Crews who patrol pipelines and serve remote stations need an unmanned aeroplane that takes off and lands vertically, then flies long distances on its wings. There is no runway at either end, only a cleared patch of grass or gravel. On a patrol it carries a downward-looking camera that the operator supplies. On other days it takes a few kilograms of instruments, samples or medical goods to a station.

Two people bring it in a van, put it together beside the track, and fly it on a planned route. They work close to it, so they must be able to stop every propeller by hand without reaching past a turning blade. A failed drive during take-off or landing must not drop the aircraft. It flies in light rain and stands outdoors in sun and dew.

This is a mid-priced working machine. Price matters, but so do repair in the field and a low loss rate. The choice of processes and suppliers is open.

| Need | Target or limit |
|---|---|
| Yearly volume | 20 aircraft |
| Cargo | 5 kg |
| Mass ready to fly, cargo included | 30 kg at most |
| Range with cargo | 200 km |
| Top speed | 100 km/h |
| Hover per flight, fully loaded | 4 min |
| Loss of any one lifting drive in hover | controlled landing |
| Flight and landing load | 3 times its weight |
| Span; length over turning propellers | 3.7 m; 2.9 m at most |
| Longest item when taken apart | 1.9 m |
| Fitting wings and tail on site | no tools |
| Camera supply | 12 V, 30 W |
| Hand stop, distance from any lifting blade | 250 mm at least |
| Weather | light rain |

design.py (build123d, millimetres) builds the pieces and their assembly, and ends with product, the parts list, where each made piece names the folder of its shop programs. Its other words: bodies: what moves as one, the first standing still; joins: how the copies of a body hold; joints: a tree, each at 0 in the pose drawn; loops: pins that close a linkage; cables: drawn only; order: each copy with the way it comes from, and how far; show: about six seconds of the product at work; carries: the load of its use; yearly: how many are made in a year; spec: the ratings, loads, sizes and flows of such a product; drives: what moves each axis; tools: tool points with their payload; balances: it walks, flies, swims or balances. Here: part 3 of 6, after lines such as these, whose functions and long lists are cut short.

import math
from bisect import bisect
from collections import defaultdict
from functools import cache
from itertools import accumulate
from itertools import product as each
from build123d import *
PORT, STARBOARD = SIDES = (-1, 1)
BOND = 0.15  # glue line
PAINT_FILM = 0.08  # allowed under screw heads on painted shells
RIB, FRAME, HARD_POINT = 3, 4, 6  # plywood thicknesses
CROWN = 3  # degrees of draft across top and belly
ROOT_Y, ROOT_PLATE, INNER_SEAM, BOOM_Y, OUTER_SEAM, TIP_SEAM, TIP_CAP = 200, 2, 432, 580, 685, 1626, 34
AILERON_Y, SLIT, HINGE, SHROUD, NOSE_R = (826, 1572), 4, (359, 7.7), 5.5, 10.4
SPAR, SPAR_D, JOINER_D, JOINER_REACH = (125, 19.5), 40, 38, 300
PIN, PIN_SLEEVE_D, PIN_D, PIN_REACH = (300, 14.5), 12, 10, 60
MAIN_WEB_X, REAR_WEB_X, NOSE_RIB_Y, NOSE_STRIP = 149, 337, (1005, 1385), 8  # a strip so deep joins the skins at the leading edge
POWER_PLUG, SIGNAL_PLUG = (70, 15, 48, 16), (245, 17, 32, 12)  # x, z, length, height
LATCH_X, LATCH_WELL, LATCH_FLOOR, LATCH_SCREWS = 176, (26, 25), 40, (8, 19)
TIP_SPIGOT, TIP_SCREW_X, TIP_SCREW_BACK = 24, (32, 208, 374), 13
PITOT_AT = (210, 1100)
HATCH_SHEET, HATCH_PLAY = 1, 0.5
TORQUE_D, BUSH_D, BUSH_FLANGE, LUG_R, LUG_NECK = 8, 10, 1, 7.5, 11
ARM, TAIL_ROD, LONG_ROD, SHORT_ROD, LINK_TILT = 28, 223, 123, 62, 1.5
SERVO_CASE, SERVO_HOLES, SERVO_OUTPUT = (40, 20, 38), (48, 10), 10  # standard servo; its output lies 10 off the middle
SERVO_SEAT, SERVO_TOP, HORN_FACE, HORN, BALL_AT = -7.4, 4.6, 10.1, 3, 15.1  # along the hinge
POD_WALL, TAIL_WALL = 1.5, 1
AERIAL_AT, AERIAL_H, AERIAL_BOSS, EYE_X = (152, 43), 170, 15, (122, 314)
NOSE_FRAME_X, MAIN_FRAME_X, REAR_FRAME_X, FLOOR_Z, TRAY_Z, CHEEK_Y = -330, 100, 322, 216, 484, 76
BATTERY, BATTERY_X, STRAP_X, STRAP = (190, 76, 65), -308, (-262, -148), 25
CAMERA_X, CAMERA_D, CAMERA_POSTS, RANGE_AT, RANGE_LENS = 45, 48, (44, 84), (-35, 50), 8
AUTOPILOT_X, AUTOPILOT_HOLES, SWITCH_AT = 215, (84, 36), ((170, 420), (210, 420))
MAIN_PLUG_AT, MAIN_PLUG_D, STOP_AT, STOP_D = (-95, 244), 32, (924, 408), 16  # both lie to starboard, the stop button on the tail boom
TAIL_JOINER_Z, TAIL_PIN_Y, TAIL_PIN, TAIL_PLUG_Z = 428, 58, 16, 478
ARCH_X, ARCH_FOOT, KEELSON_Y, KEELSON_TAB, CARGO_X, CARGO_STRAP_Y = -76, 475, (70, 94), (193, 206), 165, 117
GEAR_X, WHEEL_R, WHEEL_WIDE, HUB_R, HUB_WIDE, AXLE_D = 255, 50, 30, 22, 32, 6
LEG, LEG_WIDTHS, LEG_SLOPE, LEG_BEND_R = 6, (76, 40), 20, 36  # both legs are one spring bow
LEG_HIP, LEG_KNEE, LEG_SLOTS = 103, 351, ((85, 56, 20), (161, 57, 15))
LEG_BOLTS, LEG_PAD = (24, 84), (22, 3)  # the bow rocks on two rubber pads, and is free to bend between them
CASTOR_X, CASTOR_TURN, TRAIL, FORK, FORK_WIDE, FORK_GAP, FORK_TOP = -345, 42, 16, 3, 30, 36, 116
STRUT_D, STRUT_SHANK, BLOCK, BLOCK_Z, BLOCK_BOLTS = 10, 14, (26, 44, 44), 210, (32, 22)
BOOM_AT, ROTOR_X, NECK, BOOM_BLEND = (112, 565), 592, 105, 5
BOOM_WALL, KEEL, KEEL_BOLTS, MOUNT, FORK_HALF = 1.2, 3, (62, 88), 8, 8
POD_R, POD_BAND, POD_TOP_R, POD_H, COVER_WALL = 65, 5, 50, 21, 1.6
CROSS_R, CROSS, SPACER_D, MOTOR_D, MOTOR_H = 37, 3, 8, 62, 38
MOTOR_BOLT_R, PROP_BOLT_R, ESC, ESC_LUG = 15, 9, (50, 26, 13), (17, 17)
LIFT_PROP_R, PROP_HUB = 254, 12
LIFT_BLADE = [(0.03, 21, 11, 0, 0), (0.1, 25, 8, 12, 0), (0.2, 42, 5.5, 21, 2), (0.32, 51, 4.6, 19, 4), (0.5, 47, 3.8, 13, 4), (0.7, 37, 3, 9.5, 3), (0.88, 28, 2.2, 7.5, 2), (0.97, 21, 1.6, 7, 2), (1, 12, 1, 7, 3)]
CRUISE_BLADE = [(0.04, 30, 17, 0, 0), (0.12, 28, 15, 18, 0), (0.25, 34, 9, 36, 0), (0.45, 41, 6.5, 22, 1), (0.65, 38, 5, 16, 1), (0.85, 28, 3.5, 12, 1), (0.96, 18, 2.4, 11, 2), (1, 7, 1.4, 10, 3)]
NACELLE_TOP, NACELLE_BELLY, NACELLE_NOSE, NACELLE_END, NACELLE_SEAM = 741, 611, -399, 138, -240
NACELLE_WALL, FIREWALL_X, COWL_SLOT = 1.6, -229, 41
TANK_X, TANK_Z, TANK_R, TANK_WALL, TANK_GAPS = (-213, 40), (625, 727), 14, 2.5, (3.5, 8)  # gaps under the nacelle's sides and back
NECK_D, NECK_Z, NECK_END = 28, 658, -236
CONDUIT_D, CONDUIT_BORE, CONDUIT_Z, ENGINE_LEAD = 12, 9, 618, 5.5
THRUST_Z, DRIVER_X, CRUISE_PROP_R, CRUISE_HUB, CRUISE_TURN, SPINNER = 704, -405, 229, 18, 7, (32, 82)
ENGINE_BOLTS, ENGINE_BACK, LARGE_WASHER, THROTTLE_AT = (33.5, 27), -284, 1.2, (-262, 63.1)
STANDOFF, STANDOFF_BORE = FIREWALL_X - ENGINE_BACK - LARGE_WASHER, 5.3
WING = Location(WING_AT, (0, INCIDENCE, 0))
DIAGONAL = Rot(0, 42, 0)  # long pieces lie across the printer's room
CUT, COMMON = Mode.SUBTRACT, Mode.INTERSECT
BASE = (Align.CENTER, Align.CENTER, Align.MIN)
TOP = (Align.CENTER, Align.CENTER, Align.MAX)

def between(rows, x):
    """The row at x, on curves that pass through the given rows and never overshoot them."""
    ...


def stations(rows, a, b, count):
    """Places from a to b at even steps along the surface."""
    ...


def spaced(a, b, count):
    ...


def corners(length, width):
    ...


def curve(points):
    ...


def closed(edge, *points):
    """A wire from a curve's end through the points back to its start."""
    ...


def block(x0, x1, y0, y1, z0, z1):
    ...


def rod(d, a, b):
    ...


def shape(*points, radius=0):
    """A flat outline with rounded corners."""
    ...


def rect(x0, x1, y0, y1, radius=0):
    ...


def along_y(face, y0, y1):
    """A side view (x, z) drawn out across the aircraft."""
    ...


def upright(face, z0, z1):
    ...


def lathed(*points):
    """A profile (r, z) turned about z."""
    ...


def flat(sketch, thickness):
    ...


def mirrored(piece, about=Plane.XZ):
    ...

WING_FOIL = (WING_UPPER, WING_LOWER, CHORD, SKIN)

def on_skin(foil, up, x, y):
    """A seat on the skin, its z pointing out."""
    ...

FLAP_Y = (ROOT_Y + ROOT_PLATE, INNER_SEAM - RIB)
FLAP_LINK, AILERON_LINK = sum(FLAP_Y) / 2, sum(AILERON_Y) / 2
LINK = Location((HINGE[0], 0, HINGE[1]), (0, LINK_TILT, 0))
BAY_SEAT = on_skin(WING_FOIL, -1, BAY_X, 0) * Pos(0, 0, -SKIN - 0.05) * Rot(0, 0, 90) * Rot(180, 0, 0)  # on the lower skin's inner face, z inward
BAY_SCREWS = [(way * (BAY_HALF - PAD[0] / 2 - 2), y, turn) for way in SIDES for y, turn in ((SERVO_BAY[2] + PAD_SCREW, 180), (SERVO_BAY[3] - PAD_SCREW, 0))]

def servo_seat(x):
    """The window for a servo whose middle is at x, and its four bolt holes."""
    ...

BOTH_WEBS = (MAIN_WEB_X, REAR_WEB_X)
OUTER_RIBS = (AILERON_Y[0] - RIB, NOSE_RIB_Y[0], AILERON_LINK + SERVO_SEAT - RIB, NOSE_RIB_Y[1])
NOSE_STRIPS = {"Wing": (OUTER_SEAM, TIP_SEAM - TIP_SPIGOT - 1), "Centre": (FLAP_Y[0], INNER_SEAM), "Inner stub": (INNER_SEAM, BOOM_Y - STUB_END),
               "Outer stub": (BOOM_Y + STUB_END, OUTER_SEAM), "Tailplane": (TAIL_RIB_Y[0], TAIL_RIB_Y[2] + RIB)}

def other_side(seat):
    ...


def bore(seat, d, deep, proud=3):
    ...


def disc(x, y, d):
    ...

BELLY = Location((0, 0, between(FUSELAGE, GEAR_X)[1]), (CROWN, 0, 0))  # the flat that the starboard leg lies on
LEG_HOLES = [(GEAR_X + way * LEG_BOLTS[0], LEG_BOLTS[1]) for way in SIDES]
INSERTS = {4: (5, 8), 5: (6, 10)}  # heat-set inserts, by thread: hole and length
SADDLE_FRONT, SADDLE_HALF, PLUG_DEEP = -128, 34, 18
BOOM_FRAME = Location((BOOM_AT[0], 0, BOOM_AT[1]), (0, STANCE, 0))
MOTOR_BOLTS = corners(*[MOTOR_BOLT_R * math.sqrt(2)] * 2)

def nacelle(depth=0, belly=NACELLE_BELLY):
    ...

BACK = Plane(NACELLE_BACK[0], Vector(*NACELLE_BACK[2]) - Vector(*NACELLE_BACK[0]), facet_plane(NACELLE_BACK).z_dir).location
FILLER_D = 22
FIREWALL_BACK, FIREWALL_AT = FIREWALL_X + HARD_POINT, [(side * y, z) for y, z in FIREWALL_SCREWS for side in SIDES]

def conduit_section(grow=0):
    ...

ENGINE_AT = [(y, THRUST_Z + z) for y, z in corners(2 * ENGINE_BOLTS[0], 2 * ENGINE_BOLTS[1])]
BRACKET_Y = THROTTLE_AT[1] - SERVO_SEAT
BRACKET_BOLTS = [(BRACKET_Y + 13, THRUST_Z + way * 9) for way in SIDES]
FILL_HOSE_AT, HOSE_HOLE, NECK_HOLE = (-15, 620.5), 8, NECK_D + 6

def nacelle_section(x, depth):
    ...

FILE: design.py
def make_firewall():
    """It slides in through the fuel bay's mouth; four screws free it with the engine, and the tank comes out"""
    with BuildSketch() as wall:
        add(nacelle_section(FIREWALL_X + HARD_POINT, NACELLE_WALL + BOND))
        add(nacelle_section(NACELLE_SEAM, NACELLE_WALL + BOND), mode=COMMON)
        with Locations(*ENGINE_AT):
            Circle(3.3, mode=CUT)
        with Locations(*BRACKET_BOLTS, *FIREWALL_AT):
            Circle(2.25, mode=CUT)
        add([disc(0, NECK_Z, NECK_HOLE), disc(*FILL_HOSE_AT, HOSE_HOLE), conduit_section(BOND)], mode=CUT)
    return flat(wall.sketch, HARD_POINT)


NECK_BORE = NECK_D - 2 * TANK_WALL


def tank_body(wall=0):
    """The outside of the tank, or its room so deep inside; it passes the fuel bay's mouth and lugs."""
    mouth = Solid.extrude(Plane.YZ.offset(NACELLE_SEAM) * nacelle_section(NACELLE_SEAM, TANK_GAPS[0] + TANK_R), (400, 0, 0))
    core = nacelle(TANK_GAPS[0] + TANK_R) & mouth & block(TANK_X[0] + TANK_R, TANK_X[1] - TANK_R, -200, 200, TANK_Z[0] + TANK_R, TANK_Z[1] - TANK_R)
    core = core.solid().split(Plane(BACK).offset(-TANK_GAPS[1] - TANK_R), Keep.BOTTOM)
    with BuildPart() as body:
        add(core.offset_3d([], TANK_R - wall))
        add(rod(NECK_D - 2 * wall, (NECK_END + wall, 0, NECK_Z), (TANK_X[0] + TANK_R, 0, NECK_Z)))
        fillet(body.edges().filter_by(GeomType.CIRCLE).sort_by_distance((TANK_X[0], 0, NECK_Z))[0], 4 + wall)
    return body.part


def make_fuel_tank():
    """Takes 3.3 litres; its only opening is the neck, which stands out through the firewall"""
    with BuildPart() as tank:
        add(tank_body())
        add(tank_body(TANK_WALL), mode=CUT)
        add(rod(NECK_BORE, (NECK_END, 0, NECK_Z), (NECK_END + 2 * TANK_WALL, 0, NECK_Z)), mode=CUT)
    return tank.part


def make_engine_standoff():
    """A bolt runs through it from the engine's lug to the firewall"""
    with BuildPart() as standoff:
        Cylinder(5.5, STANDOFF, align=BASE)
        chamfer(standoff.edges().filter_by(GeomType.CIRCLE), 0.4)
        Cylinder(STANDOFF_BORE / 2, STANDOFF, align=BASE, mode=CUT)
    return standoff.part


# ---------------------------------------------------------------- bent pieces

def allowance(angle, radius, thickness):
    """A bend's length in the flat, and its k factor."""
    k = 0.38 if radius <= thickness else 0.43 if radius <= 3 * thickness else 0.5
    return math.radians(abs(angle)) * (radius + k * thickness), k


def flanges(thickness, bends, base=0):
    """Where each flange lies, while the base stays flat; a bend is (x where it starts in the flat, angle upward, inner radius)."""
    places = [Location()]
    for x, angle, radius in bends:
        centre = Pos(x, 0, thickness + radius if angle > 0 else -radius)
        places.append(places[-1] * centre * Rot(0, -angle, 0) * centre.inverse() * Pos(-allowance(angle, radius, thickness)[0], 0, 0))
    return [places[base].inverse() * place for place in places]


def folded(blank, thickness, bends, base=0):
    places = flanges(thickness, bends, base)
    starts = [-1000, *(x + allowance(angle, radius, thickness)[0] for x, angle, radius in bends)]
    with BuildPart() as piece:
        for place, a, b in zip(places, starts, [*(x for x, _, _ in bends), 1000]):
            add(place * upright((blank & rect(a, b, -200, 200)).face(), 0, thickness))
        for place, (x, angle, radius) in zip(places, bends):
            half = (blank & rect(x + 0.5, x + 1, -200, 200)).bounding_box().max.Y
            axis = Axis((x, 0, thickness + radius if angle > 0 else -radius), (0, -math.copysign(1, angle), 0))
            add(place * Solid.revolve(Plane.YZ.offset(x) * rect(-half, half, 0, thickness), abs(angle), axis))
    return piece.part


# The bow's flat runs from the port axle to the starboard one, with x = 0 in the middle
LEG_TURNS, LEG_VEE = ((LEG_HIP, -LEG_SLOPE - CROWN), (LEG_KNEE, LEG_SLOPE - 90)), allowance(2 * CROWN, LEG_BEND_R, LEG)[0] / 2
LEG_BENDS = [*((-x - allowance(angle, LEG_BEND_R, LEG)[0], angle, LEG_BEND_R) for x, angle in LEG_TURNS[::-1]), (-LEG_VEE, 2 * CROWN, LEG_BEND_R), *((*turn, LEG_BEND_R) for turn in LEG_TURNS)]
LEG_FLANGES, LEG_SHIFT = flanges(LEG, LEG_BENDS, 3), LEG_VEE - (LEG_BEND_R - LEG_PAD[1] - PAINT_FILM) * math.tan(math.radians(CROWN))
LEG_UNDER = BELLY * Pos(0, 0, -LEG - LEG_PAD[1] - PAINT_FILM)
LEG_PLACE = LEG_UNDER * Location((GEAR_X, -LEG_SHIFT, 0), (0, 0, 90))
LEG_FOOT = LEG_PLACE * LEG_FLANGES[-1]
LEG_AXLE = LEG_FOOT.position.Z - WHEEL_R
# Drilled after bending: seat on the outer face, and diameter
LEG_DRILLED = [(LEG_FLANGES[flange] * Pos(way * x, y, LEG), d) for way, flat_one, foot in ((PORT, 2, 0), (STARBOARD, 3, 5))
               for flange, x, y, d in [(foot, LEG_AXLE, 0, 6.3), *((flat_one, y + LEG_SHIFT, x - GEAR_X, 5.5) for x, y in LEG_HOLES)]]


def leg_blank():
    top, foot = (w / 2 for w in LEG_WIDTHS)
    hip = LEG_HIP + allowance(*LEG_BENDS[3][1:], LEG)[0] + 2
    quarter = [(hip, top), (LEG_KNEE - 2, foot), (LEG_AXLE - 6, foot), (LEG_AXLE + 12, foot - 9)]
    side = [*((-x, y) for x, y in quarter[::-1]), *quarter]
    with BuildSketch() as blank:
        add(shape(*side, *((x, -y) for x, y in side[::-1])))
        fillet([v for v in blank.vertices() if abs(v.X) > LEG_AXLE], 6)
        for (start, length, wide), way in each(LEG_SLOTS, SIDES):
            a, b = way * (hip + start), way * (hip + start + length)
            add(shape((a, -wide / 2 - 2), (b, 1.5 - wide / 2), (b, wide / 2 - 1.5), (a, wide / 2 + 2), radius=4), mode=CUT)
    return blank.sketch


def make_gear_bow():
    with BuildPart() as bow:
        add(folded(leg_blank(), LEG, LEG_BENDS, 3))
        add([bore(seat, d, LEG + 1) for seat, d in LEG_DRILLED], mode=CUT)
    return bow.part


FORK_R, FORK_TIP, FORK_HOLE = 4, 8, 6.3
FORK_CROWN, FORK_OVER = FORK_TOP - WHEEL_R, FORK_GAP + 2 * FORK


def make_nose_fork():
    """A bent flat bar; x runs up from the axle, y aft from the strut, z along the axle."""
    with BuildPart() as fork:
        with BuildSketch(Plane.XZ.offset((FORK_WIDE - TRAIL) / 2)) as section:
            add(rect(-FORK_TIP, FORK_CROWN, 0, FORK_OVER))
            fillet(section.vertices().group_by(Axis.X)[-1], FORK_R + FORK)
            add(rect(-2 * FORK_TIP, FORK_CROWN - FORK, FORK, FORK + FORK_GAP, FORK_R), mode=CUT)
        extrude(amount=-FORK_WIDE)
        add(rod(FORK_HOLE, (0, TRAIL, 0), (0, TRAIL, FORK_OVER)), mode=CUT)
        add(rod(FORK_HOLE, (FORK_CROWN - FORK, 0, FORK_OVER / 2), (FORK_CROWN, 0, FORK_OVER / 2)), mode=CUT)
    return fork.part


BRACKET, BRACKET_R = 2, 2
BRACKET_BENDS = [(FIREWALL_X - THROTTLE_AT[0] + SHORT_ROD - BRACKET - BRACKET_R, 90, BRACKET_R)]


def bracket_blank():
    """Holds the throttle's servo off the firewall; x = 0 at its output"""
    flange = BRACKET_BENDS[0][0] + allowance(90, BRACKET_R, BRACKET)[0] - BRACKET - BRACKET_R
    with BuildSketch() as blank:
        add(rect(-20, flange + 20, -15, 15, 3))
        add(servo_seat(SERVO_OUTPUT), mode=CUT)
        with Locations(*((flange + y - BRACKET_Y, z - THRUST_Z) for y, z in BRACKET_BOLTS)):
            Circle(2.25, mode=CUT)
    return blank.sketch


def make_throttle_bracket():
    return folded(bracket_blank(), BRACKET, BRACKET_BENDS)


# ---------------------------------------------------------------- turned and milled gear

AXLE_FIT, AXLE_SHOULDER, AXLE_THREAD, MAIN_JOURNAL, NOSE_JOURNAL = 5.94, 4, 15, 42, 50
AXLE_RELIEF, CENTRE_HOLE = 3, 1.7  # plain length under the shoulder; depth of a lathe centre's cone
CENTRE_R = CENTRE_HOLE * math.tan(math.radians(30))


def make_main_axle():
    """The M6 end passes through the leg; z = 0 is the shoulder's seat."""
    r, end = AXLE_FIT / 2, AXLE_SHOULDER + MAIN_JOURNAL
    with BuildPart() as axle:
        add(lathed((0, -AXLE_THREAD), (2.3, -AXLE_THREAD), (3, 0.7 - AXLE_THREAD), (3, 0), (6, 0), (6, AXLE_SHOULDER), (r, AXLE_SHOULDER), (r, end - 0.5), (r - 0.5, end), (CENTRE_R, end), (0, end - CENTRE_HOLE)))
    return axle.part


def make_nose_axle():
    r = AXLE_FIT / 2
    with BuildPart() as axle:
        add(lathed((0, -2), (5, -2), (5, 0), (r, 0), (r, NOSE_JOURNAL - 0.5), (r - 0.5, NOSE_JOURNAL), (0, NOSE_JOURNAL)))
    return axle.part


STRUT_SHOULDER = BLOCK_Z - BUSH_FLANGE - FORK_TOP
STRUT_LENGTH, STRUT_FIT, STRUT_TAP = STRUT_SHOULDER + BLOCK[2] + 2 * BUSH_FLANGE + 12, 9.95, 14


def make_nose_strut():
    r = STRUT_FIT / 2
    with BuildPart() as strut:
        add(lathed((0, STRUT_TAP + 4), (2.5, STRUT_TAP + 2.5), (2.5, STRUT_TAP), (3, STRUT_TAP), (3, 0), (STRUT_SHANK / 2, 0), (STRUT_SHANK / 2, STRUT_SHOULDER), (r, STRUT_SHOULDER), (r, STRUT_LENGTH - 0.6), (r - 0.6, STRUT_LENGTH), (CENTRE_R, STRUT_LENGTH), (0, STRUT_LENGTH - CENTRE_HOLE)))
    return strut.part


BLOCK_BACK = NOSE_FRAME_X - CASTOR_X


def make_nose_block():
    """Bears the strut in two bushes and bolts to the nose frame"""
    with BuildPart() as bearing:
        add(block(BLOCK_BACK - BLOCK[0], BLOCK_BACK, -BLOCK[1] / 2, BLOCK[1] / 2, 0, BLOCK[2]))
        Cylinder(STRUT_D / 2 + 1, BLOCK[2], align=BASE, mode=CUT)
        add([rod(4.5, (-20, y, BLOCK[2] / 2 + z), (20, y, BLOCK[2] / 2 + z)) for y, z in corners(*BLOCK_BOLTS)], mode=CUT)
    return bearing.part


# ---------------------------------------------------------------- standard parts

CAP_HEADS, NUTS = {3: 5.5, 4: 7, 5: 8.5, 6: 10}, {3: (5.5, 4), 4: (7, 5), 5: (8, 6.2), 6: (10, 7), 10: (16, 11.4)}
PITCH = {3: 0.5, 4: 0.7, 5: 0.8, 6: 1, 6.35: 0.706, 10: 1.5, 16: 1, 32: 1.5}


def shank(d, length):
    return (0, -length), (0.38 * d, -length), (d / 2, 0.12 * d - length), (d / 2, 0)


def hexagon(flats):
    return Face(Wire.make_polygon([Vector(flats / math.sqrt(3), 0).rotate(Axis.Z, 60 * k) for k in range(6)]))


def turned(*points):
    with BuildPart() as part:
        add(lathed(*points))
    return part.part


def make_cap_screw(d, length):
    r = CAP_HEADS[d] / 2
    with BuildPart() as screw:
        add(lathed(*shank(d, length), (r, 0), (r, 0.9 * d), (0.9 * r, d), (0, d)))
        add(upright(hexagon(0.8 * d), 0.45 * d, d), mode=CUT)
    return screw.part


def make_button_screw(d, length):
    with BuildPart() as screw:
        add(lathed(*shank(d, length), (0.95 * d, 0), (0.95 * d, 0.08 * d), (0.86 * d, 0.22 * d), (0.39 * d, 0.55 * d), (0, 0.55 * d)))
        add(upright(hexagon(0.6 * d), 0.25 * d, d), mode=CUT)
    return screw.part


def make_tapping_screw(d, length):
    with BuildPart() as screw:
        add(lathed((0, -length), (0.1 * d, -length), (d / 2, 0.8 * d - length), (d / 2, 0), (0.95 * d, 0), (0.95 * d, 0.48 * d), (0.62 * d, 0.83 * d), (0, 0.83 * d)))
        add([block(-a * d, a * d, -b * d, b * d, 0.45 * d, d) for a, b in ((0.45, 0.1), (0.1, 0.45))], mode=CUT)
    return screw.part


THUMB_SCREW = 10


def make_thumb_screw():
    """M4, with a collar and a ring."""
    with BuildPart() as screw:
        add(lathed(*shank(4, THUMB_SCREW), (5, 0), (5, 1.5), (3, 4), (0, 4)))
        with BuildSketch(Plane.XZ), Locations((0, 9)):
            Circle(7)
            Circle(4.5, mode=CUT)
        extrude(amount=1.2, both=True)
    return screw.part


def make_insert(d):
    hole, deep = INSERTS[d]
    return turned((d / 2, -deep), (hole / 2, -deep), (hole / 2, 0), (d / 2, 0))


def make_guide_pin():
    r = PIN_D / 2
    return turned((0, 0), (r - 1.5, 0), (r, 3), (r, TAIL_PIN), (0, TAIL_PIN))


def make_set_screw(d, length):
    return turned(*shank(d, length), (0, 0))


def make_nut(d, flats, high):
    with BuildPart() as nut:
        extrude(hexagon(flats), high)
        Cylinder(d / 2, high, align=BASE, mode=CUT)
    return nut.part


def make_lock_nut(d):
    flats, high = NUTS[d]
    with BuildPart() as nut:
        add(make_nut(d, flats, 0.64 * high))
        add(lathed((d / 2, 0.64 * high), (0.47 * flats, 0.64 * high), (0.4 * flats, high), (d / 2, high)))
    return nut.part


def make_tube(outside, inside, length):
    with BuildPart() as tube:
        Cylinder(outside / 2, length, align=BASE)
        if inside:
            Cylinder(inside / 2, length, align=BASE, mode=CUT)
    return tube.part


def make_t_nut():
    return turned((2.5, -5.5), (3.25, -5.5), (3.25, 0), (6.5, 0), (6.5, 1.2), (2.5, 1.2))


def make_bush(d, length, tight=0):
    """z = 0 is the underside of its flange."""
    inside, r = d / 2 + 0.03, d / 2 + 1 + tight / 2
    return turned((inside, -length), (r, -length), (r, 0), (r + 2, 0), (r + 2, BUSH_FLANGE), (inside, BUSH_FLANGE))


COLLARS = {6: (12, 8, 4), 10: (20, 10, 5)}  # DIN 705 A, by bore: outside, width, set screw


def make_collar(d):
    outside, wide, screw = COLLARS[d]
    with BuildPart() as collar:
        add(make_tube(outside, d + 0.03, wide))
        add(rod(screw, (0, 0, wide / 2), (outside, 0, wide / 2)), mode=CUT)
    return collar.part


def make_grommet(hole, inside):
    """Its flange lies on z = 0, and its lip catches behind the firewall."""
    r, bore_r = hole / 2, inside / 2
    return turned((bore_r, -1.5), (r + 1.5, -1.5), (r + 1.5, 0), (r, 0), (r, HARD_POINT), (r + 0.7, HARD_POINT), (r - 0.5, HARD_POINT + 1.5), (bore_r, HARD_POINT + 1.5))

def make_lead_seal():
    """It is pressed into the conduit's mouth, round the engine's lead."""
    r, bore_r = CONDUIT_BORE / 2 + 0.4, ENGINE_LEAD / 2
    return turned((bore_r, -10), (r - 0.8, -10), (r, -9), (r, 0), (r + 0.6, 0), (r + 0.6, 1.5), (bore_r, 1.5))


def make_bobbin(d, body, high, top, bottom):
    """A rubber mount with a stud at each end."""
    return turned(*shank(d, bottom), (body / 2, 0), (body / 2, high), *((r, high - z) for r, z in shank(d, top)[::-1]))


def make_post(high, stud):
    with BuildPart() as post:
        extrude(hexagon(5.5), high)
        add(lathed(*shank(3, stud), (0, 0)))
        add(rod(3, (0, 0, high - 7), (0, 0, high)), mode=CUT)
    return post.part


def make_box(length, width, high, radius=2):
    """A cased unit that stands on z = 0."""
    with BuildPart() as case:
        extrude(rect(-length / 2, length / 2, -width / 2, width / 2, radius), high)
        chamfer(case.edges().group_by(Axis.Z)[-1], radius / 3)
    return case.part


# ---------------------------------------------------------------- servos, links, latches and plugs

SERVO_LUG, SPLINE_D = (SERVO_SEAT - SERVO_TOP, 2.5), 6


def make_servo():
    """Its output is the z axis, and the case's top is z = 0."""
    length, width, high = SERVO_CASE
    with BuildPart() as servo:
        with Locations((-SERVO_OUTPUT, 0)):
            add(upright(rect(-length / 2, length / 2, -width / 2, width / 2, 1.5), -high, 0))
            add(upright(rect(-27, 27, -9, 9, 2), SERVO_LUG[0], sum(SERVO_LUG)))
            with Locations(*corners(*SERVO_HOLES)):
                Cylinder(1.7, high, align=TOP, mode=CUT)
        Cylinder(SPLINE_D / 2 + 0.05, 10, align=TOP, mode=CUT)
    return servo.part


def make_servo_arm():
    """With the splined output shaft; it points along y."""
    top = HORN_FACE - SERVO_TOP
    with BuildPart() as arm:
        with BuildSketch(Plane.XY.offset(top - HORN)):
            Circle(6)
            add(shape((-5.5, 0), (5.5, 0), (3.5, ARM), (-3.5, ARM)))
            with Locations((0, ARM)):
                Circle(3.5)
                Circle(1.5, mode=CUT)
        extrude(amount=HORN)
        add(lathed((0, -9.9), (SPLINE_D / 2, -9.9), (SPLINE_D / 2, 0.1), (5, 0.1), (5, top - 1), (0, top - 1)))
    return arm.part


BALL_R, SOCKET_END, SOCKET_DEEP = 2.5, 18, 9


def make_ball_stud():
    """The ball's centre is the origin."""
    seat = HORN_FACE - BALL_AT
    with BuildPart() as stud:
        Sphere(BALL_R)
        add(upright(hexagon(5), seat, seat + 1.5))
        add(lathed(*((r, z + seat) for r, z in shank(3, HORN)), (1.1, seat + 1), (1.1, -1), (0, -1)))
    return stud.part


def make_ball_socket():
    with BuildPart() as socket:
        Cylinder(4.2, 4.4)
        add(Rot(0, 90, 0) * lathed((0, 3.2), (2, 3.2), (2.8, 7), (2.8, SOCKET_END), (0, SOCKET_END)))
        Sphere(BALL_R + 0.04, mode=CUT)
        Cylinder(1.6, 6, mode=CUT)
        add(rod(3, (SOCKET_END - SOCKET_DEEP, 0, 0), (SOCKET_END, 0, 0)), mode=CUT)
    return socket.part


def latch_foot():
    with BuildPart() as foot:
        extrude(rect(-11, 11, LATCH_SCREWS[1] - 5, LATCH_SCREWS[1] + 4, 3), 1)
        with Locations((-LATCH_SCREWS[0], LATCH_SCREWS[1]), LATCH_SCREWS):
            Cylinder(1.2, 4, mode=CUT)
    return foot.part


def make_draw_latch():
    """Closed; its loop reaches across the seam, which is y = 0."""
    with BuildPart() as latch:
        add(latch_foot())
        add(Solid.extrude(Plane.YZ.offset(-4) * shape((2, 3), (14, 3), (14, 0.5), (23, 0.5), (23, 5), (19, 8), (6, 8), (2, 6)), (8, 0, 0)))
        add(upright((rect(-5.4, 5.4, -12, 10, 2) - rect(-3.8, 3.8, -10.4, 8.4, 0.6)).face(), 3.4, 5))
    return latch.part


def make_latch_keeper():
    with BuildPart() as keeper:
        add(latch_foot())
        add(Solid.extrude(Plane.YZ.offset(-3.4) * shape((7, 0.5), (15, 0.5), (15, 2), (10.4, 2), (10.4, 5.2), (12, 5.2), (12, 6.6), (7, 6.6)), (6.8, 0, 0)))
    return keeper.part


def contacts(plug):
    return [k * (plug[2] - 4) / 4 for k in (-1.5, -0.5, 0.5, 1.5)]


def make_plug(plug, pins, columns=4, rows=1, deep=PLUG_DEEP):
    """Its face is z = 0; one corner is cut to key it."""
    length, high = plug[-2:]
    pitch = (length - 4) / columns, high / rows
    with BuildPart() as half:
        key, r = high / 2 if pins else -high / 2, min(pitch) / 4
        add(upright(shape((-length / 2, -key), (length / 2, -key), (length / 2, 0.6 * key), (length / 2 - high / 5, key), (-length / 2, key)), -deep, 0))
        with GridLocations(*pitch, columns, rows):
            Cylinder(r, deep / 2, align=BASE) if pins else Cylinder(r + 0.05, deep / 2 + 1, align=TOP, mode=CUT)
    return half.part


SMALL_PLUG, SMALL_PLUG_DEEP = (14, 6), 10
MAIN_SOCKET_BACK, MAIN_FLANGE, MAIN_POLES = 28, 3, [(-8, 0), (8, 0)]


def make_main_socket():
    """z = 0 is the outside of the pod's wall."""
    r = MAIN_PLUG_D / 2
    with BuildPart() as socket:
        add(lathed((0, -MAIN_SOCKET_BACK), (r - 1, -MAIN_SOCKET_BACK), (r - 1, -12), (r, -11), (r, 0), (r + 4, 0), (r + 4, MAIN_FLANGE), (0, MAIN_FLANGE)))
        with Locations(Pos(0, 0, MAIN_FLANGE)), Locations(*MAIN_POLES):
            Cylinder(3.99, 19, align=TOP, mode=CUT)
    return socket.part


def make_main_plug():
    """A fused loop on two sprung pins, with a grip: with it pulled, the aircraft is dead."""
    with BuildPart() as plug:
        add(lathed((0, 0), (17, 0), (17, 12), (14, 15), (0, 15)))
        add(along_y(rect(-15, 15, 10, 32, 5) - rect(-9, 9, 18, 27, 3), -3, 3))
        with Locations(*MAIN_POLES):
            Cylinder(4, 18, align=TOP)
    return plug.part


# ---------------------------------------------------------------- lift motors and propellers

MOTOR_FOOT, MOTOR_SHAFT, MOTOR_TAP, PROP_PILOT, PROP_CLAMP = 6, 8, 7, 4, 2


def make_motor_stator():
    r = MOTOR_D / 2
    with BuildPart() as stator:
        add(lathed((0, 0), (r - 3, 0), (r - 1, 2), (r - 1, MOTOR_FOOT), (20, MOTOR_FOOT), (20, 9), (r - 4.5, 9), (r - 4.5, 27), (MOTOR_SHAFT / 2 + 0.05, 27), (MOTOR_SHAFT / 2 + 0.05, 3), (0, 3)))
        with Locations(*MOTOR_BOLTS):
            Cylinder(2, MOTOR_TAP, align=BASE, mode=CUT)
    return stator.part


def make_motor_bell():
    r = MOTOR_D / 2
    with BuildPart() as bell:
        add(lathed((0, 3.1), (MOTOR_SHAFT / 2, 3.1), (MOTOR_SHAFT / 2, 27.1), (12, 27.1), (12, 29), (r - 4, 29), (r - 4, MOTOR_FOOT + 0.8), (r, MOTOR_FOOT + 0.8), (r, MOTOR_H - 7),
                   (r - 3, MOTOR_H - 4), (14, MOTOR_H - 1.5), (14, MOTOR_H), (PROP_PILOT / 2, MOTOR_H), (PROP_PILOT / 2, MOTOR_H + 8), (0, MOTOR_H + 8)))
        with PolarLocations(0, 6):
            add(upright(shape((17, -4.5), (26, -9), (26, 9), (17, 4.5), radius=2), 28, MOTOR_H), mode=CUT)
        with Locations((0, -PROP_BOLT_R, MOTOR_H), (0, PROP_BOLT_R, MOTOR_H)):
            Cylinder(1.5, MOTOR_TAP, align=TOP, mode=CUT)
    return bell.part


def blade(rows, radius, hub):
    """It lies along x, and its leading edge runs toward y."""
    wires = []
    for share in stations([(100 * r[0], *r[1:]) for r in rows], 100 * rows[0][0], 100, 16):
        _, chord, thick, pitch, sweep = between(rows, share / 100)
        points = [Vector(chord * (0.5 - x) - sweep, z * thick).rotate(Axis.Z, pitch) for x, z in ((0.5, -0.5), (0.17, -0.4), (0, 0), (0.17, 0.45), (0.5, 0.5), (0.85, 0.27), (1, 0), (0.85, -0.24))]
        wires.append(Wire([Edge.make_spline([Vector(share * radius / 100, p.X, p.Y + hub / 2) for p in points], periodic=True, parameters=list(range(9)))]))
    return Solid.make_loft(wires)


def propeller(rows, radius, hub, hub_r, holes):
    """It turns anticlockwise seen from +z, and pulls that way."""
    with BuildPart() as prop:
        Cylinder(hub_r, hub, align=BASE)
        with PolarLocations(0, 2):
            add(blade(rows, radius, hub))
        for y, d in holes:
            add(rod(d, (0, y, -1), (0, y, hub + 1)), mode=CUT)
    return prop.part


LIFT_HUB_HOLES = (0, PROP_PILOT + 0.1), (-PROP_BOLT_R, 3.2), (PROP_BOLT_R, 3.2)


@cache
def make_anticlockwise_propeller(): return propeller(LIFT_BLADE, LIFT_PROP_R, PROP_HUB, 14, LIFT_HUB_HOLES)
def make_clockwise_propeller(): return mirrored(make_anticlockwise_propeller())
def make_cruise_propeller(): return propeller(CRUISE_BLADE, CRUISE_PROP_R, CRUISE_HUB, 19, [(0, 10.1)])


def make_propeller_clamp():
    with BuildPart() as clamp:
        add(lathed((0, 0), (13, 0), (13, PROP_CLAMP - 0.6), (12.4, PROP_CLAMP), (0, PROP_CLAMP)))
        with Locations((0, -PROP_BOLT_R), (0, PROP_BOLT_R)):
            Cylinder(1.6, 10, mode=CUT)
    return clamp.part


ESC_SCREWS = [ESC_LUG, (-ESC_LUG[0], -ESC_LUG[1])]


def make_motor_controller():
    with BuildPart() as controller:
        add(make_box(*ESC))
        with BuildSketch(), Locations(*ESC_SCREWS):
            RectangleRounded(7, 9, 2)
            Circle(1.6, mode=CUT)
        extrude(amount=2)
    return controller.part


# ---------------------------------------------------------------- engine; the crankshaft is the x axis, at z = 0

CYLINDER_X, CYLINDER, FIN_Z, HEAD_Z, PLUG_AT = -319, (70, 78), (53, 93), 112, (-297, 120)
SILENCER_X, SILENCER_Z, SILENCER_HALF, PIPE_Y, PIPE_D, PIPE_TOP, PIPE_GRIP = (-277, -249), (36, 98), 40, 25, 21, 173, 0.04
ENGINE_LUG, CRANK_D, CRANK_NOSE, BACKPLATE, PROP_WASHER = 6, 12, 42, 3, 3
CARB_END, CARB_HALF, EXHAUST_PORT_X = -247, 17, -286


def make_engine():
    with BuildPart() as engine:
        add(Rot(0, 90, 0) * lathed((0, DRIVER_X + 12), (14, DRIVER_X + 12), (15, CYLINDER_X - 42), (28, CYLINDER_X - 26), (28, ENGINE_BACK), (0, ENGINE_BACK)))
        with BuildSketch(Plane.YZ.offset(ENGINE_BACK - ENGINE_LUG)):
            for way in SIDES:
                SlotCenterToCenter(2 * math.hypot(*ENGINE_BOLTS), 12, rotation=way * math.degrees(math.atan2(*ENGINE_BOLTS[::-1])))
            with Locations(*corners(2 * ENGINE_BOLTS[0], 2 * ENGINE_BOLTS[1])):
                Circle(2.7, mode=CUT)
        extrude(amount=ENGINE_LUG)
        with Locations((CYLINDER_X, 0)):
            extrude(Pos(CYLINDER_X, 0) * rect(-25, 25, -24, 24, 10), FIN_Z[1])
            add([upright(rect(-CYLINDER[0] / 2, CYLINDER[0] / 2, -CYLINDER[1] / 2, CYLINDER[1] / 2, 12), z - 1.6, z) for z in spaced(*FIN_Z, 7)])
            add(Solid.make_loft([(Pos(0, 0, z) * rect(-CYLINDER[0] / 2 + a, CYLINDER[0] / 2 - a, -CYLINDER[1] / 2 + a, CYLINDER[1] / 2 - a, 12)).outer_wire()
                                 for z, a in ((FIN_Z[1], 0), (HEAD_Z - 9, 0), (HEAD_Z, 7))], ruled=True))
        add([block(CYLINDER_X - 40, CYLINDER_X + 40, y - 1, y + 1, HEAD_Z - 5, HEAD_Z) for y in (-21, -14, 14, 21)], mode=CUT)
        add(rod(13, (PLUG_AT[0] - 16, 0, HEAD_Z - 6), (PLUG_AT[0], 0, PLUG_AT[1])))
        add(rod(16, (PLUG_AT[0] - 7, 0, PLUG_AT[1] - 6), (PLUG_AT[0] + 7, 0, PLUG_AT[1] + 6)))
        add(block(CYLINDER_X, EXHAUST_PORT_X, -16, 16, 38, 50))
        add(block(ENGINE_BACK - 1, CARB_END, -CARB_HALF, CARB_HALF, -15, 15))
        add(rod(10, (THROTTLE_AT[0], 0, 0), (THROTTLE_AT[0], THROTTLE_AT[1] - HORN_FACE - 0.1, 0)))
        add(rod(5.1, (THROTTLE_AT[0], 10, 0), (THROTTLE_AT[0], 70, 0)), mode=CUT)
        add(rod(16, (CARB_END - 8, 0, 0), (CARB_END, 0, 0)), mode=CUT)
        add(rod(CRANK_D + 0.1, (DRIVER_X, 0, 0), (CYLINDER_X - 20, 0, 0)), mode=CUT)
    return engine.part


def make_silencer():
    with BuildPart() as silencer:
        add(along_y(rect(*SILENCER_X, *SILENCER_Z, 9), -SILENCER_HALF, SILENCER_HALF))
        add(block(EXHAUST_PORT_X, SILENCER_X[0] + 4, -16, 16, 38, 50))
        with Locations(*((sum(SILENCER_X) / 2, side * PIPE_Y, SILENCER_Z[1] - 1) for side in SIDES)):
            Cylinder(PIPE_D / 2 - 2 + PIPE_GRIP, 18, align=BASE)
            Cylinder(PIPE_D / 2 - 3, 18, align=BASE, mode=CUT)
    return silencer.part


def make_crankshaft():
    """With the propeller's driver, whose face is z = 0."""
    inside = DRIVER_X - CYLINDER_X + 20.1
    return turned((0, inside), (CRANK_D / 2, inside), (CRANK_D / 2, -11.9), (16, -11.9), (18, -6), (18, 0), (5, 0), (5, CRANK_NOSE), (2.5, CRANK_NOSE), (2.5, CRANK_NOSE - 12), (0, CRANK_NOSE - 12))


def make_throttle_lever():
    """With the throttle's spindle; z = 0 is the lever's inner face, and it points along y."""
    with BuildPart() as lever:
        with BuildSketch():
            with Locations((0, ARM / 2)):
                SlotCenterToCenter(ARM, 7, rotation=90)
            with Locations((0, ARM)):
                Circle(1.5, mode=CUT)
        extrude(amount=-HORN)
        Cylinder(2.5, THROTTLE_AT[1] - HORN_FACE - 10.1, align=BASE)
    return lever.part


SPINNER_SEAT = 62


def make_spinner():
    r, length = SPINNER
    flank = lambda wall: curve([((r - wall) * (1 - t ** 1.5), 0, BACKPLATE + (length - BACKPLATE - 2.5 * wall) * t) for t in spaced(0, 0.96, 6)])
    cone = lambda wall: Solid.revolve(Face(closed(flank(wall), (0, 0, (flank(wall) @ 1).Z + 1), (0, 0, BACKPLATE))), 360, Axis.Z)
    with BuildPart() as spinner:
        add(cone(0))
        add(cone(1.2) & block(-r, r, -r, r, 0, SPINNER_SEAT - 4), mode=CUT)
        add(Solid.extrude(Plane.YZ.offset(-r) * rect(-17, 17, -5, BACKPLATE + CRUISE_HUB + 2, 4), (2 * r, 0, 0)), mode=CUT)
        Cylinder(2.7, length, align=BASE, mode=CUT)
        add(rod(8.8, (0, 0, SPINNER_SEAT), (0, 0, length)), mode=CUT)
    return spinner.part


FILLER_BARB = 20


def make_filler_cap():
    """A self-sealing valve in the nacelle's back, with its tethered cap; the tank is pumped full through it."""
    r = FILLER_D / 2
    with BuildPart() as cap:
        add(lathed((0, -FILLER_BARB), (1.6, -FILLER_BARB), (2.2, 3 - FILLER_BARB), (1.8, 3 - FILLER_BARB), (1.8, -12), (r - 3, -12), (r, -9), (r, 0),
                   (r + 8, 0), (r + 8, 2), (r + 5, 3), (r + 5, 9), (r + 3, 11), (0, 11)))
        add(block(-r - 2, r + 2, -2, 2, 10, 15))
        add([block(-r - 34, -r, -2.5, 2.5, 0, 2), rod(8, (-r - 34, 0, 0), (-r - 34, 0, 6))])
    return cap.part


CLUNK, HOSE, STOPPER_TUBE = (12, 18), 4.4, (-22, 12)
FEED_TUBE, FILL_TUBE, VENT_TUBE = STOPPER_TUBES = [tuple(Vector(0, 6).rotate(Axis.Z, turn))[:2] for turn in (0, 120, 240)]
VENT_KNEE, VENT_BEND_R, VENT_SLOPE, VENT_Z = 32, 12, 38, TANK_Z[1] - 7  # the vent tube's bend: depth behind the neck, radius and angle; the height of its mouth
VENT_RISE = Vector(0, 0, -1).rotate(Axis.X, VENT_SLOPE) * (VENT_Z - NECK_Z - VENT_TUBE[1]) / math.sin(math.radians(VENT_SLOPE))
CUSHION, TANK_PAD = (140, 20, 13), (80, 60, 8)  # at their free height


def make_tank_stopper():
    """Its screw spreads the rubber in the tank's neck, whose mouth is z = 0. Its vent tube is bent up to the tank's top."""
    r, knee = NECK_BORE / 2 + 0.04, Vector(*VENT_TUBE, -VENT_KNEE)
    with BuildPart() as stopper:
        add(lathed((0, -13), (r - 1, -13), (r, -12), (r, 0), (NECK_D / 2 - 0.5, 0), (NECK_D / 2 - 0.5, 2), (2.7, 2), (2.7, 4), (0, 4)))
        for at in STOPPER_TUBES:
            ends = [(*at, z) for z in STOPPER_TUBE]
            add(rod(4, *ends))
            add(rod(3, *ends), mode=CUT)
        with BuildLine() as vent:
            FilletPolyline((*VENT_TUBE, STOPPER_TUBE[0]), knee, knee + VENT_RISE, radius=VENT_BEND_R)
        with BuildSketch(Plane((*VENT_TUBE, STOPPER_TUBE[0]))):
            Circle(2)
            Circle(1.5, mode=CUT)
        sweep(path=vent.wire())
    return stopper.part


def make_fuel_clunk():
    """The weight on the pickup hose; its felt filters the fuel, and wicks it up."""
    r, half = CLUNK[0] / 2, CLUNK[1] / 2
    return turned((1, -half), (2, -half), (2, 3 - half), (r, 4 - half), (r, half - 2), (r - 2, half), (0, half), (0, 0), (1, 0))


def make_exhaust_clip():
    with BuildPart() as clip:
        add(make_tube(PIPE_D + 2, PIPE_D - 0.04, 5))
        add([block(PIPE_D / 2 + 0.3, PIPE_D / 2 + 6, way * 2, way * 3, 0, 5) for way in SIDES])
    return clip.part


# ---------------------------------------------------------------- wheels, batteries and avionics

def make_tyre():
    with BuildPart() as tyre:
        with BuildSketch(Plane.XZ):
            add(rect(HUB_R, WHEEL_R, -WHEEL_WIDE / 2, WHEEL_WIDE / 2))
            fillet(vertices().group_by(Axis.X)[-1], 13)
            fillet(vertices().group_by(Axis.X)[0], 4)
        revolve(axis=Axis.Z)
    return tyre.part


def make_wheel_hub():
    half, bore_r = HUB_WIDE / 2, AXLE_D / 2 + 0.02
    side = [(bore_r, half), (7, half), (8, half - 5), (HUB_R - 4, half - 5), (HUB_R - 3, half - 1), (HUB_R, half - 1)]
    with BuildPart() as hub:
        add(lathed(*side, *((r, -z) for r, z in side[::-1])))
        with PolarLocations(13, 3):
            Cylinder(2, HUB_WIDE, mode=CUT)
    return hub.part


def make_battery_strap():
    """Round both packs and under the tray."""
    with BuildSketch() as loop:
        add(rect(-BATTERY[1] - 2, BATTERY[1] + 2, -FRAME - 1.5, BATTERY[2] + 1.5, 1.5))
        add(rect(-BATTERY[1] - 0.5, BATTERY[1] + 0.5, -FRAME, BATTERY[2]), mode=CUT)
    return flat(loop.sketch, STRAP)


def make_cargo_strap():
    """Threaded through the floor; it lies flat while the bay is empty."""
    with BuildSketch() as loop:
        add(rect(-CARGO_STRAP_Y - 0.5, CARGO_STRAP_Y + 0.5, -FRAME - 1.5, 3, 1.5))
        add(rect(1 - CARGO_STRAP_Y, CARGO_STRAP_Y - 1, -FRAME, 0), mode=CUT)
    return flat(loop.sketch, STRAP)


AUTOPILOT = (70, 44, 17)


def make_autopilot():
    with BuildPart() as pilot:
        with BuildSketch():
            RectangleRounded(AUTOPILOT_HOLES[0] + 10, AUTOPILOT[1] + 2, 4)
            with Locations(*corners(*AUTOPILOT_HOLES)):
                Circle(1.6, mode=CUT)
        extrude(amount=3)
        add(make_box(*AUTOPILOT))
        add(make_box(38, 38, AUTOPILOT[2] + 15))
    return pilot.part


def make_satellite_receiver():
    return turned((0, 0), (25, 0), (25, 11), (20, 16), (0, 16))


def make_rangefinder():
    """It hangs from z = 0."""
    with BuildPart() as finder:
        add(upright(rect(-17, 17, -9, 9, 3), -30, 0))
        with Locations((-RANGE_LENS, 0, -30), (RANGE_LENS, 0, -30)):
            Cylinder(6, 4, mode=CUT)
    return finder.part


AERIAL_STUD, SMA = 10, 6.35  # 1/4-36 UNS


def make_aerial():
    """With its SMA bulkhead socket."""
    return turned((0, -AERIAL_STUD), (SMA / 2, -AERIAL_STUD), (SMA / 2, 0), (6.5, 0), (6.5, 24), (5.5, 28), (5, AERIAL_H - 50), (2.6, AERIAL_H - 2), (1.5, AERIAL_H), (0, AERIAL_H))


def make_pitot():
    """Its stem is bonded through the skin; the probe points along y."""
    with BuildPart() as pitot:
        add(lathed((0, -14), (3.1, -14), (3.1, BOND), (6, BOND), (6, 1.5), (3, 3), (3, 36), (0, 36)))
        add(rod(4, (0, 0, 33), (0, 110, 33)))
        add(rod(1.5, (0, 100, 33), (0, 110, 33)), mode=CUT)
    return pitot.part


def make_beacon():
    with BuildPart() as dome:
        with BuildSketch():
            SlotOverall(46, 20)
        extrude(amount=14)
        fillet(dome.edges().group_by(Axis.Z)[-1], 8.5)
    return dome.part


SWITCH_BACK, SWITCH_ROWS = POD_WALL + 15, (-2.4, 2.4)  # the rows of tags on a switch with two poles


def make_toggle_switch(rows=(0,)):
    """z = 0 is the outside of the pod's wall; each pole has a row of tags."""
    with BuildPart() as switch:
        add(block(-6.5, 6.5, rows[0] - 4, rows[-1] + 4, -POD_WALL - 10, -POD_WALL - 0.05))
        add([block(-5, 5, y - 0.4, y + 0.4, -SWITCH_BACK, -POD_WALL - 9) for y in rows])
        add(lathed((0, -5), (3, -5), (3, 6), (1.35, 6), (1.65, 14.5), (0, 15.7)))
    return switch.part


STOP_BACK = 24


def make_stop_button():
    """z = 0 is the outside of the boom's wall."""
    r = STOP_D / 2
    return turned((0, -STOP_BACK), (r - 0.5, -STOP_BACK), (r - 0.5, -9), (r, -8), (r, 0), (r + 2, 0), (r + 2, 4), (5, 4), (5, 9), (13, 9), (13, 14), (9, 17), (0, 18))


# ---------------------------------------------------------------- layout; port pieces are set out to starboard and mirrored

AIRFRAME, HAND = "airframe", {PORT: "Port", STARBOARD: "Starboard"}
AFT, AHEAD, OUT, IN, UP, DOWN = (1, 0, 0), (-1, 0, 0), (0, 1, 0), (0, -1, 0), (0, 0, 1), (0, 0, -1)
WORLD, FLIP, TO_Y, TO_X, XZ, YZ = Location(), Rot(180, 0, 0), Rot(-90, 0, 0), Rot(0, 90, 0), Plane.XZ.location, Plane.YZ.location
CORE, TWIN, SERVO_LEAD = 1.4, ("black", "red"), ("brown", "red", "orange")
POINTS_ALONG_Y = ("Hatch pad", "Latch cup", "Draw latch", "Latch keeper", "Servo arm", "Throttle lever")
places, bodies, joins, order, joints, loops, drives, cables = defaultdict(list), defaultdict(list, {AIRFRAME: []}), [], [], [], [], [], []


def point(frame, at=(0, 0, 0), side=STARBOARD):
    x, y, z = (frame * Pos(at)).position
    return [round(v, 4) for v in (x, side * y, z)]


def direction(frame, way, side=STARBOARD):
    return [round(a - b, 4) for a, b in zip(point(frame, way, side), point(frame, side=side))]


class Bench:
    """One sub-assembly: its copies, their joins and the order in which they go on."""

    def __init__(self, name, side=STARBOARD):
        self.name, self.side, self.steps = name, side, []

    def copy(self, name, place, thick=0, body=AIRFRAME):
        if self.side == PORT:
            place = other_side(place) * (Pos(0, 0, thick) * FLIP if thick else Rot(0, 0, 180 * (name in POINTS_ALONG_Y)))
        places[name].append(place)
        bodies[body].append(f"{name}-{len(places[name])}")
        return bodies[body][-1]

    def step(self, copies, frame=WORLD, way=UP, travel=30):
        """They come from that way of the frame; a list of ways is a path."""
        move = {"path": [direction(frame, w, self.side) for w in way]} if isinstance(way, list) else {"from": direction(frame, way, self.side), "travel": travel}
        self.steps.append({"put": list(copies), **(move if self.steps else {})})

    def put(self, name, frame, *spots, way=UP, travel=30, thick=0, body=AIRFRAME, glued=(), pressed=()):
        copies = [self.copy(name, frame * spot, thick, body) for spot in spots or [WORLD]]
        self.step(copies, frame, way, travel)
        joins.extend([a, b, how] for others, how in ((glued, "glue"), (pressed, "press")) for a in copies for b in others)
        return copies

    def fasten(self, name, seats, lift=0, **more):
        return [self.put(name, seat * Pos(0, 0, lift), **more)[0] for seat in seats]

    def fit(self, other, frame=WORLD, way=UP, travel=30):
        order.append({"group": other.name, "steps": other.steps})
        self.step(["@" + other.name], frame, way, travel)


def glue(these, those):
    joins.extend([a, b, "glue"] for a in these for b in those)


def rib_at(y, thick=RIB):
    return Pos(0, y + thick, 0) * XZ


def tube_at(at, y):
    return Pos(at[0], y, at[1]) * TO_Y


def hinge(name, frame, at, axis, side=STARBOARD, on=AIRFRAME, **more):
    """Its body has the same name."""
    way = direction(frame, axis, side)
    joints.append({"name": name, "type": "hinge", "on": on, "moves": name, "at": point(frame, at, side), "axis": [side * v for v in way], **more})


def cable(d, colour, *points, side=STARBOARD, sheath="silicone"):
    """Straight runs between the points, with round bends."""
    run = [Vector(x, side * y, z) for x, y, z in points]
    ways = [(b - a).normalized() for a, b in zip(run, run[1:])]
    through = [(run[0], ways[0])]
    for corner, before, after in zip(run[1:], ways, ways[1:]):
        back = max(3.3 * d * math.tan(math.radians(before.get_angle(after)) / 2), 1)
        through += [(corner - before * back, before), (corner + after * back, after)]
    cables.append({"d": d, "finish": f"{colour} {sheath}", "through": [[AIRFRAME, [round(v, 2) for v in p], [round(v, 3) for v in w]] for p, w in [*through, (run[-1], ways[-1])]]})


def lead(colours, *points, side=STARBOARD, core=CORE):
    """Cores that run side by side."""
    run = [Vector(*p) for p in points]
    ways = [(b - a).normalized() for a, b in zip(run, run[1:])]
    shifts = [ways[0].cross(ways[1]).normalized() if len(ways) > 1 else Vector(0, 0, 1)]
    for before, after in zip(ways, ways[1:]):
        shifts.append(shifts[-1] - (before + after) * (shifts[-1].dot(after) / (1 + before.dot(after))))
    bends = [(a + b) / (1 + a.dot(b)) for a, b in zip(shifts, shifts[1:])]
    for k, colour in enumerate(colours):
        cable(core, colour, *(p + shift * core * (k - (len(colours) - 1) / 2) for p, shift in zip(run, [shifts[0], *bends, shifts[-1]])), side=side)


def wing_point(x, y, z):
    return point(WING, (x, y, z))


# ---------------------------------------------------------------- linkages: a servo's arm, its rod and the horn form a parallelogram

SERVO_RATING = {"rated": 1.2, "peak": 2.5, "speed": 400}
RODS, ROD_SLEEVE = {TAIL_ROD: 200, LONG_ROD: 100, SHORT_ROD: 40}, 170


def servo(bench, name, link, rod_length, turn=0, captive=()):
    """Bolts a servo into its rib; link is the frame on the hinge. Where no spanner reaches them, the nuts are bonded to the rib."""
    output = link * Pos(-rod_length, SERVO_TOP, 0) * TO_Y
    case = output * Rot(0, 0, turn)
    pair = [bench.copy("Servo", case), bench.copy("Servo arm", output, body=f"{name} servo")]
    bench.step(pair, link, OUT, 45)
    holes = [Pos(x - SERVO_OUTPUT, y, SERVO_LUG[0]) for x, y in corners(*SERVO_HOLES)]
    bench.put("Servo screw", case, *(hole * Pos(0, 0, SERVO_LUG[1]) for hole in holes))
    bench.put("Lock nut M3", case, *(hole * Pos(0, 0, -BRACKET if name == "throttle" else -RIB) * FLIP for hole in holes), way=DOWN, travel=35, glued=captive)
    drives.append({"joint": name, "by": pair, **SERVO_RATING})


def pushrod(bench, name, link, rod_length, swing, way):
    link_bench, length = Bench(f"{name} pushrod", bench.side), RODS[rod_length]
    line = link * Pos(0, BALL_AT, -ARM)
    core = link_bench.put(f"Pushrod {length}", line, Pos((length - rod_length) / 2, 0, 0) * TO_X, body=f"{name} rod")
    if rod_length == TAIL_ROD:
        link_bench.put("Pushrod sleeve", line, Pos(-(rod_length + ROD_SLEEVE) / 2, 0, 0) * TO_X, way=AFT, travel=length, body=f"{name} rod", glued=core)
    for x, turn, body, end in ((-rod_length, 0, f"{name} servo", AHEAD), (0, 180, name, AFT)):
        ball = line * Pos(x, 0, 0) * TO_Y
        link_bench.put("Jam nut", line, Pos(x, 0, 0) * Rot(0, 0, turn) * Pos(SOCKET_END, 0, 0) * TO_X, way=end, travel=20, body=f"{name} rod")
        link_bench.step([link_bench.copy("Ball socket", ball * Rot(0, 0, turn), body=f"{name} rod"), link_bench.copy("Ball stud", ball, body=body)], line, end, 20)
    bench.fit(link_bench, link, way)
    hinge(name, link, (0, SERVO_SEAT - RIB / 2, 0) if name != "throttle" else (0, 30, 0), OUT, bench.side, range=list(swing))
    hinge(f"{name} servo", link, (-rod_length, 0, 0), OUT, bench.side, range=list(swing))
    hinge(f"{name} rod", line, (-rod_length, 0, 0), OUT, bench.side, on=f"{name} servo", range=[-swing[1], -swing[0]])
    loops.append({"between": [f"{name} rod", name], "at": point(line, side=bench.side), "axis": direction(link, OUT, bench.side)})


def bush(bench, frame, y, way, seat):
    """A hinge bush, whose flange lies on the face at y."""
    return bench.put("Hinge bush", frame * Pos(0, y, 0) * Rot(-90 * way, 0, 0), glued=seat)


def servo_rib(bench, rib, name, frame, station, link, rod_length, turn=0):
    """A rib with its servo and the middle bush."""
    copies = bench.put(rib, frame, rib_at(station + SERVO_SEAT - RIB), thick=RIB)
    bush(bench, link, SERVO_SEAT - RIB, -1, copies)
    servo(bench, name, link, rod_length, turn)
    return copies


SWUNG_IN = (1, 0, 0.5)  # a surface slips over its eyes this way


# ---------------------------------------------------------------- wing

def seam_rib(bench, name, seam, way, travel, plugs, sleeves):
    """The rib on the outboard (1) or inboard side of a seam, with its latch cup and plugs."""
    sub = Bench(f"{bench.name} rib at {seam + way}", bench.side)
    rib = sub.put(name, WING, rib_at(seam + (way - 1) * RIB / 2), thick=RIB)
    sub.put("Latch cup", WING * Pos(LATCH_X, seam, LATCH_FLOOR) * Rot(0, 0, 90 - 90 * way), way=OUT, glued=rib)
    for kind, (x, z, *_) in plugs:
        face = WING * Pos(x, seam, z) * Rot(90 * way, 0, 0)
        sub.put(kind, face, way=DOWN, glued=rib)
    if name == "Flap end rib":
        bush(sub, WING * LINK, seam - RIB, -1, rib)
    bench.fit(sub, WING, OUT if travel > 0 else IN, abs(travel))
    glue(rib, sleeves)
    return rib


def leading_edge(bench, panel, ribs, frame=WING):
    y0, y1 = NOSE_STRIPS[panel]
    return bench.put(f"{panel} nose strip", frame, rib_at(y0, y1 - y0), way=AHEAD, thick=y1 - y0, glued=ribs)


def skins(bench, upper, lower, ribs, shift=WORLD):
    above = bench.put(upper, WING, travel=80, glued=ribs)
    return above + bench.put(lower, WING, shift, way=DOWN, travel=80, glued=ribs + above)


def skins_with_hatch(bench, upper, lower, ribs, station):
    """The lower skin has a hatch under the servo."""
    seat, sub = WING * Pos(0, station, 0) * BAY_SEAT, Bench(lower.lower(), bench.side)
    above = bench.put(upper, WING, travel=80, glued=ribs)
    below = sub.put(lower, WING)
    sub.put("Hatch pad", seat, *(Location((x, y, 0), turn) for x, y, turn in BAY_SCREWS), glued=below)
    bench.fit(sub, WING, DOWN, 80)
    glue(below, ribs + above)
    bench.put("Servo hatch", seat, Pos(0, 0, -HATCH_SHEET), way=DOWN, travel=50, thick=HATCH_SHEET)
    bench.put("Small screw", seat, *(Pos(x, y, -HATCH_SHEET) * FLIP for x, y, _ in BAY_SCREWS), way=DOWN)
    return below


def webs(bench, kind, ribs):
    return [bench.put(f"{kind} {name} web", WING, Pos(x, 0, 0) * YZ, travel=70, thick=RIB, glued=ribs)[0] for name, x in zip(("main", "rear"), BOTH_WEBS)]


def centre_panel(main, side, pod_half_copy, sleeves):
    bench, hand = Bench(f"{HAND[side]} centre panel".lower(), side), HAND[side]
    bench.steps, name, link = main.steps, f"{hand.lower()} flap", WING * LINK * Pos(0, FLAP_LINK, 0)
    plate = bench.put("Root plate", WING, rib_at(ROOT_Y, ROOT_PLATE), way=OUT, travel=260, thick=ROOT_PLATE, glued=pod_half_copy + sleeves)
    bush(bench, WING * LINK, FLAP_Y[0], 1, plate)
    ribs = bench.put("Flap root rib", WING, rib_at(FLAP_Y[0]), way=OUT, travel=260, thick=RIB, glued=plate + sleeves)
    sub = Bench(f"{name} rib", side)
    middle_rib = servo_rib(sub, "Flap servo rib", name, WING, FLAP_LINK, link, LONG_ROD)
    bench.fit(sub, WING, OUT, 180)
    glue(middle_rib, sleeves)
    ribs += middle_rib + seam_rib(bench, "Flap end rib", INNER_SEAM, -1, 50, [("Power socket", POWER_PLUG), ("Signal socket", SIGNAL_PLUG)], sleeves)
    ribs += leading_edge(bench, "Centre", ribs) + webs(bench, "Centre", middle_rib)
    flap = bench.put("Flap", link, way=SWUNG_IN, travel=60, body=name)
    horn = bench.put("Horn", link, Pos(0, HORN_FACE, 0) * XZ, way=DOWN, thick=HORN, body=name, glued=flap)
    bench.put("Flap torque tube", WING * LINK, Pos(0, ROOT_Y + 1, 0) * TO_Y, way=OUT, travel=260, body=name, glued=flap + horn)
    skins_with_hatch(bench, f"{hand} centre upper skin", f"{hand} centre lower skin", ribs, FLAP_LINK)
    pushrod(bench, name, link, LONG_ROD, (0, 30), [(0, 6, 0), (0, 0, -40)])


SPAR_END = 1590


def outer_panel(side):
    bench, hand = Bench(f"{HAND[side]} wing".lower(), side), HAND[side]
    name, link = f"{hand.lower()} aileron", WING * LINK * Pos(0, AILERON_LINK, 0)
    spar = bench.put("Wing spar", WING, tube_at(SPAR, OUTER_SEAM))
    root = seam_rib(bench, "Seam rib", OUTER_SEAM, 1, -50, [("Signal socket", SIGNAL_PLUG)], spar)

    def plain(rib, y):
        return bench.put(rib, WING, rib_at(y), way=OUT, travel=SPAR_END + 20 - y, thick=RIB, glued=spar)

    ribs = plain("Aileron root rib", OUTER_RIBS[0])
    bush(bench, WING * LINK, AILERON_Y[0], 1, ribs)
    bench.put("Wing pin sleeve", WING, tube_at(PIN, OUTER_SEAM), way=IN, travel=160, glued=root + ribs)
    ribs += plain("Nose rib", NOSE_RIB_Y[0])
    sub = Bench(f"{name} rib", side)
    ribs += servo_rib(sub, "Aileron servo rib", name, WING, AILERON_LINK, link, LONG_ROD)
    bench.fit(sub, WING, OUT, 450)
    glue(ribs[-1:], spar)
    ribs += plain("Nose rib", NOSE_RIB_Y[1])
    end = plain("Aileron end rib", AILERON_Y[1])
    bush(bench, WING * LINK, AILERON_Y[1], -1, end)
    ribs += webs(bench, "Wing", ribs) + leading_edge(bench, "Wing", ribs + root + end) + root + end
    halves = [bench.put(f"{half} aileron half", link, way=SWUNG_IN, travel=60, body=name)[0] for half in ("Left", "Right")[::side]]
    glue(halves[:1], halves[1:])
    horn = bench.put("Horn", link, Pos(0, HORN_FACE, 0) * XZ, way=DOWN, thick=HORN, body=name, glued=halves[1:])
    bench.put("Aileron torque tube", WING * LINK, Pos(0, AILERON_Y[0] - 2, 0) * TO_Y, way=OUT, travel=790, body=name, glued=halves + horn)
    lower = skins_with_hatch(bench, f"{hand} wing upper skin", f"{hand} wing lower skin", ribs, AILERON_LINK)
    pushrod(bench, name, link, LONG_ROD, (-20, 20), [(0, 6, 0), (0, 0, -40)])
    bench.put(f"{hand} wing tip", WING, Pos(0, TIP_SEAM, 0) * DIAGONAL.inverse(), way=OUT, travel=50)
    bench.fasten("Cover screw", [WING * on_skin(WING_FOIL, 1, x, TIP_SEAM - TIP_SCREW_BACK) for x in TIP_SCREW_X], PAINT_FILM)
    if side == STARBOARD:
        bench.put("Pitot probe", PITOT, glued=lower)
    return bench


PITOT = WING * on_skin(WING_FOIL, -1, *PITOT_AT) * Rot(0, 0, 180)


def latch(bench, seat, screw, lift=0):
    """A draw latch across the seam at y = 0 of its seat."""
    seat = seat * Pos(0, 0, lift)
    pair = [bench.copy("Draw latch", seat), bench.copy("Latch keeper", seat * Rot(0, 0, 180))]
    bench.step(pair, seat)
    bench.put(screw, seat, *(Pos(x, y, 1) for x, y in corners(2 * LATCH_SCREWS[0], 2 * LATCH_SCREWS[1])))


# ---------------------------------------------------------------- booms and lift rotors

BOOM_MIDDLE = Pos(0, BOOM_Y, 0) * BOOM_FRAME
LIFT_RATING = {"rated": 1.5, "peak": 2.25, "speed": 42000}  # 0.05 N m an ampere at 30 and at 45 A; 7000 rpm
MOTOR_Z = POD_H + CROSS
LEVELS = (("upper", WORLD), ("lower", FLIP))
rotors = []


def rotor_pod(end):
    """Its x points along the boom, toward the wing."""
    return BOOM_MIDDLE * Pos(end * ROTOR_X, 0, 0) * Rot(0, 0, 90 + 90 * end)


def rotor_mount(bench, end):
    pod = rotor_pod(end)
    bench.put("Rotor mount", pod, way=AHEAD, travel=70)
    bench.put("Mount bolt", pod, *(Pos(x, FORK_HALF, 0) * TO_Y for x in KEEL_BOLTS), way=OUT)
    bench.put("Lock nut M4", pod, *(Pos(x, -FORK_HALF, 0) * TO_Y * FLIP for x in KEEL_BOLTS), way=IN)
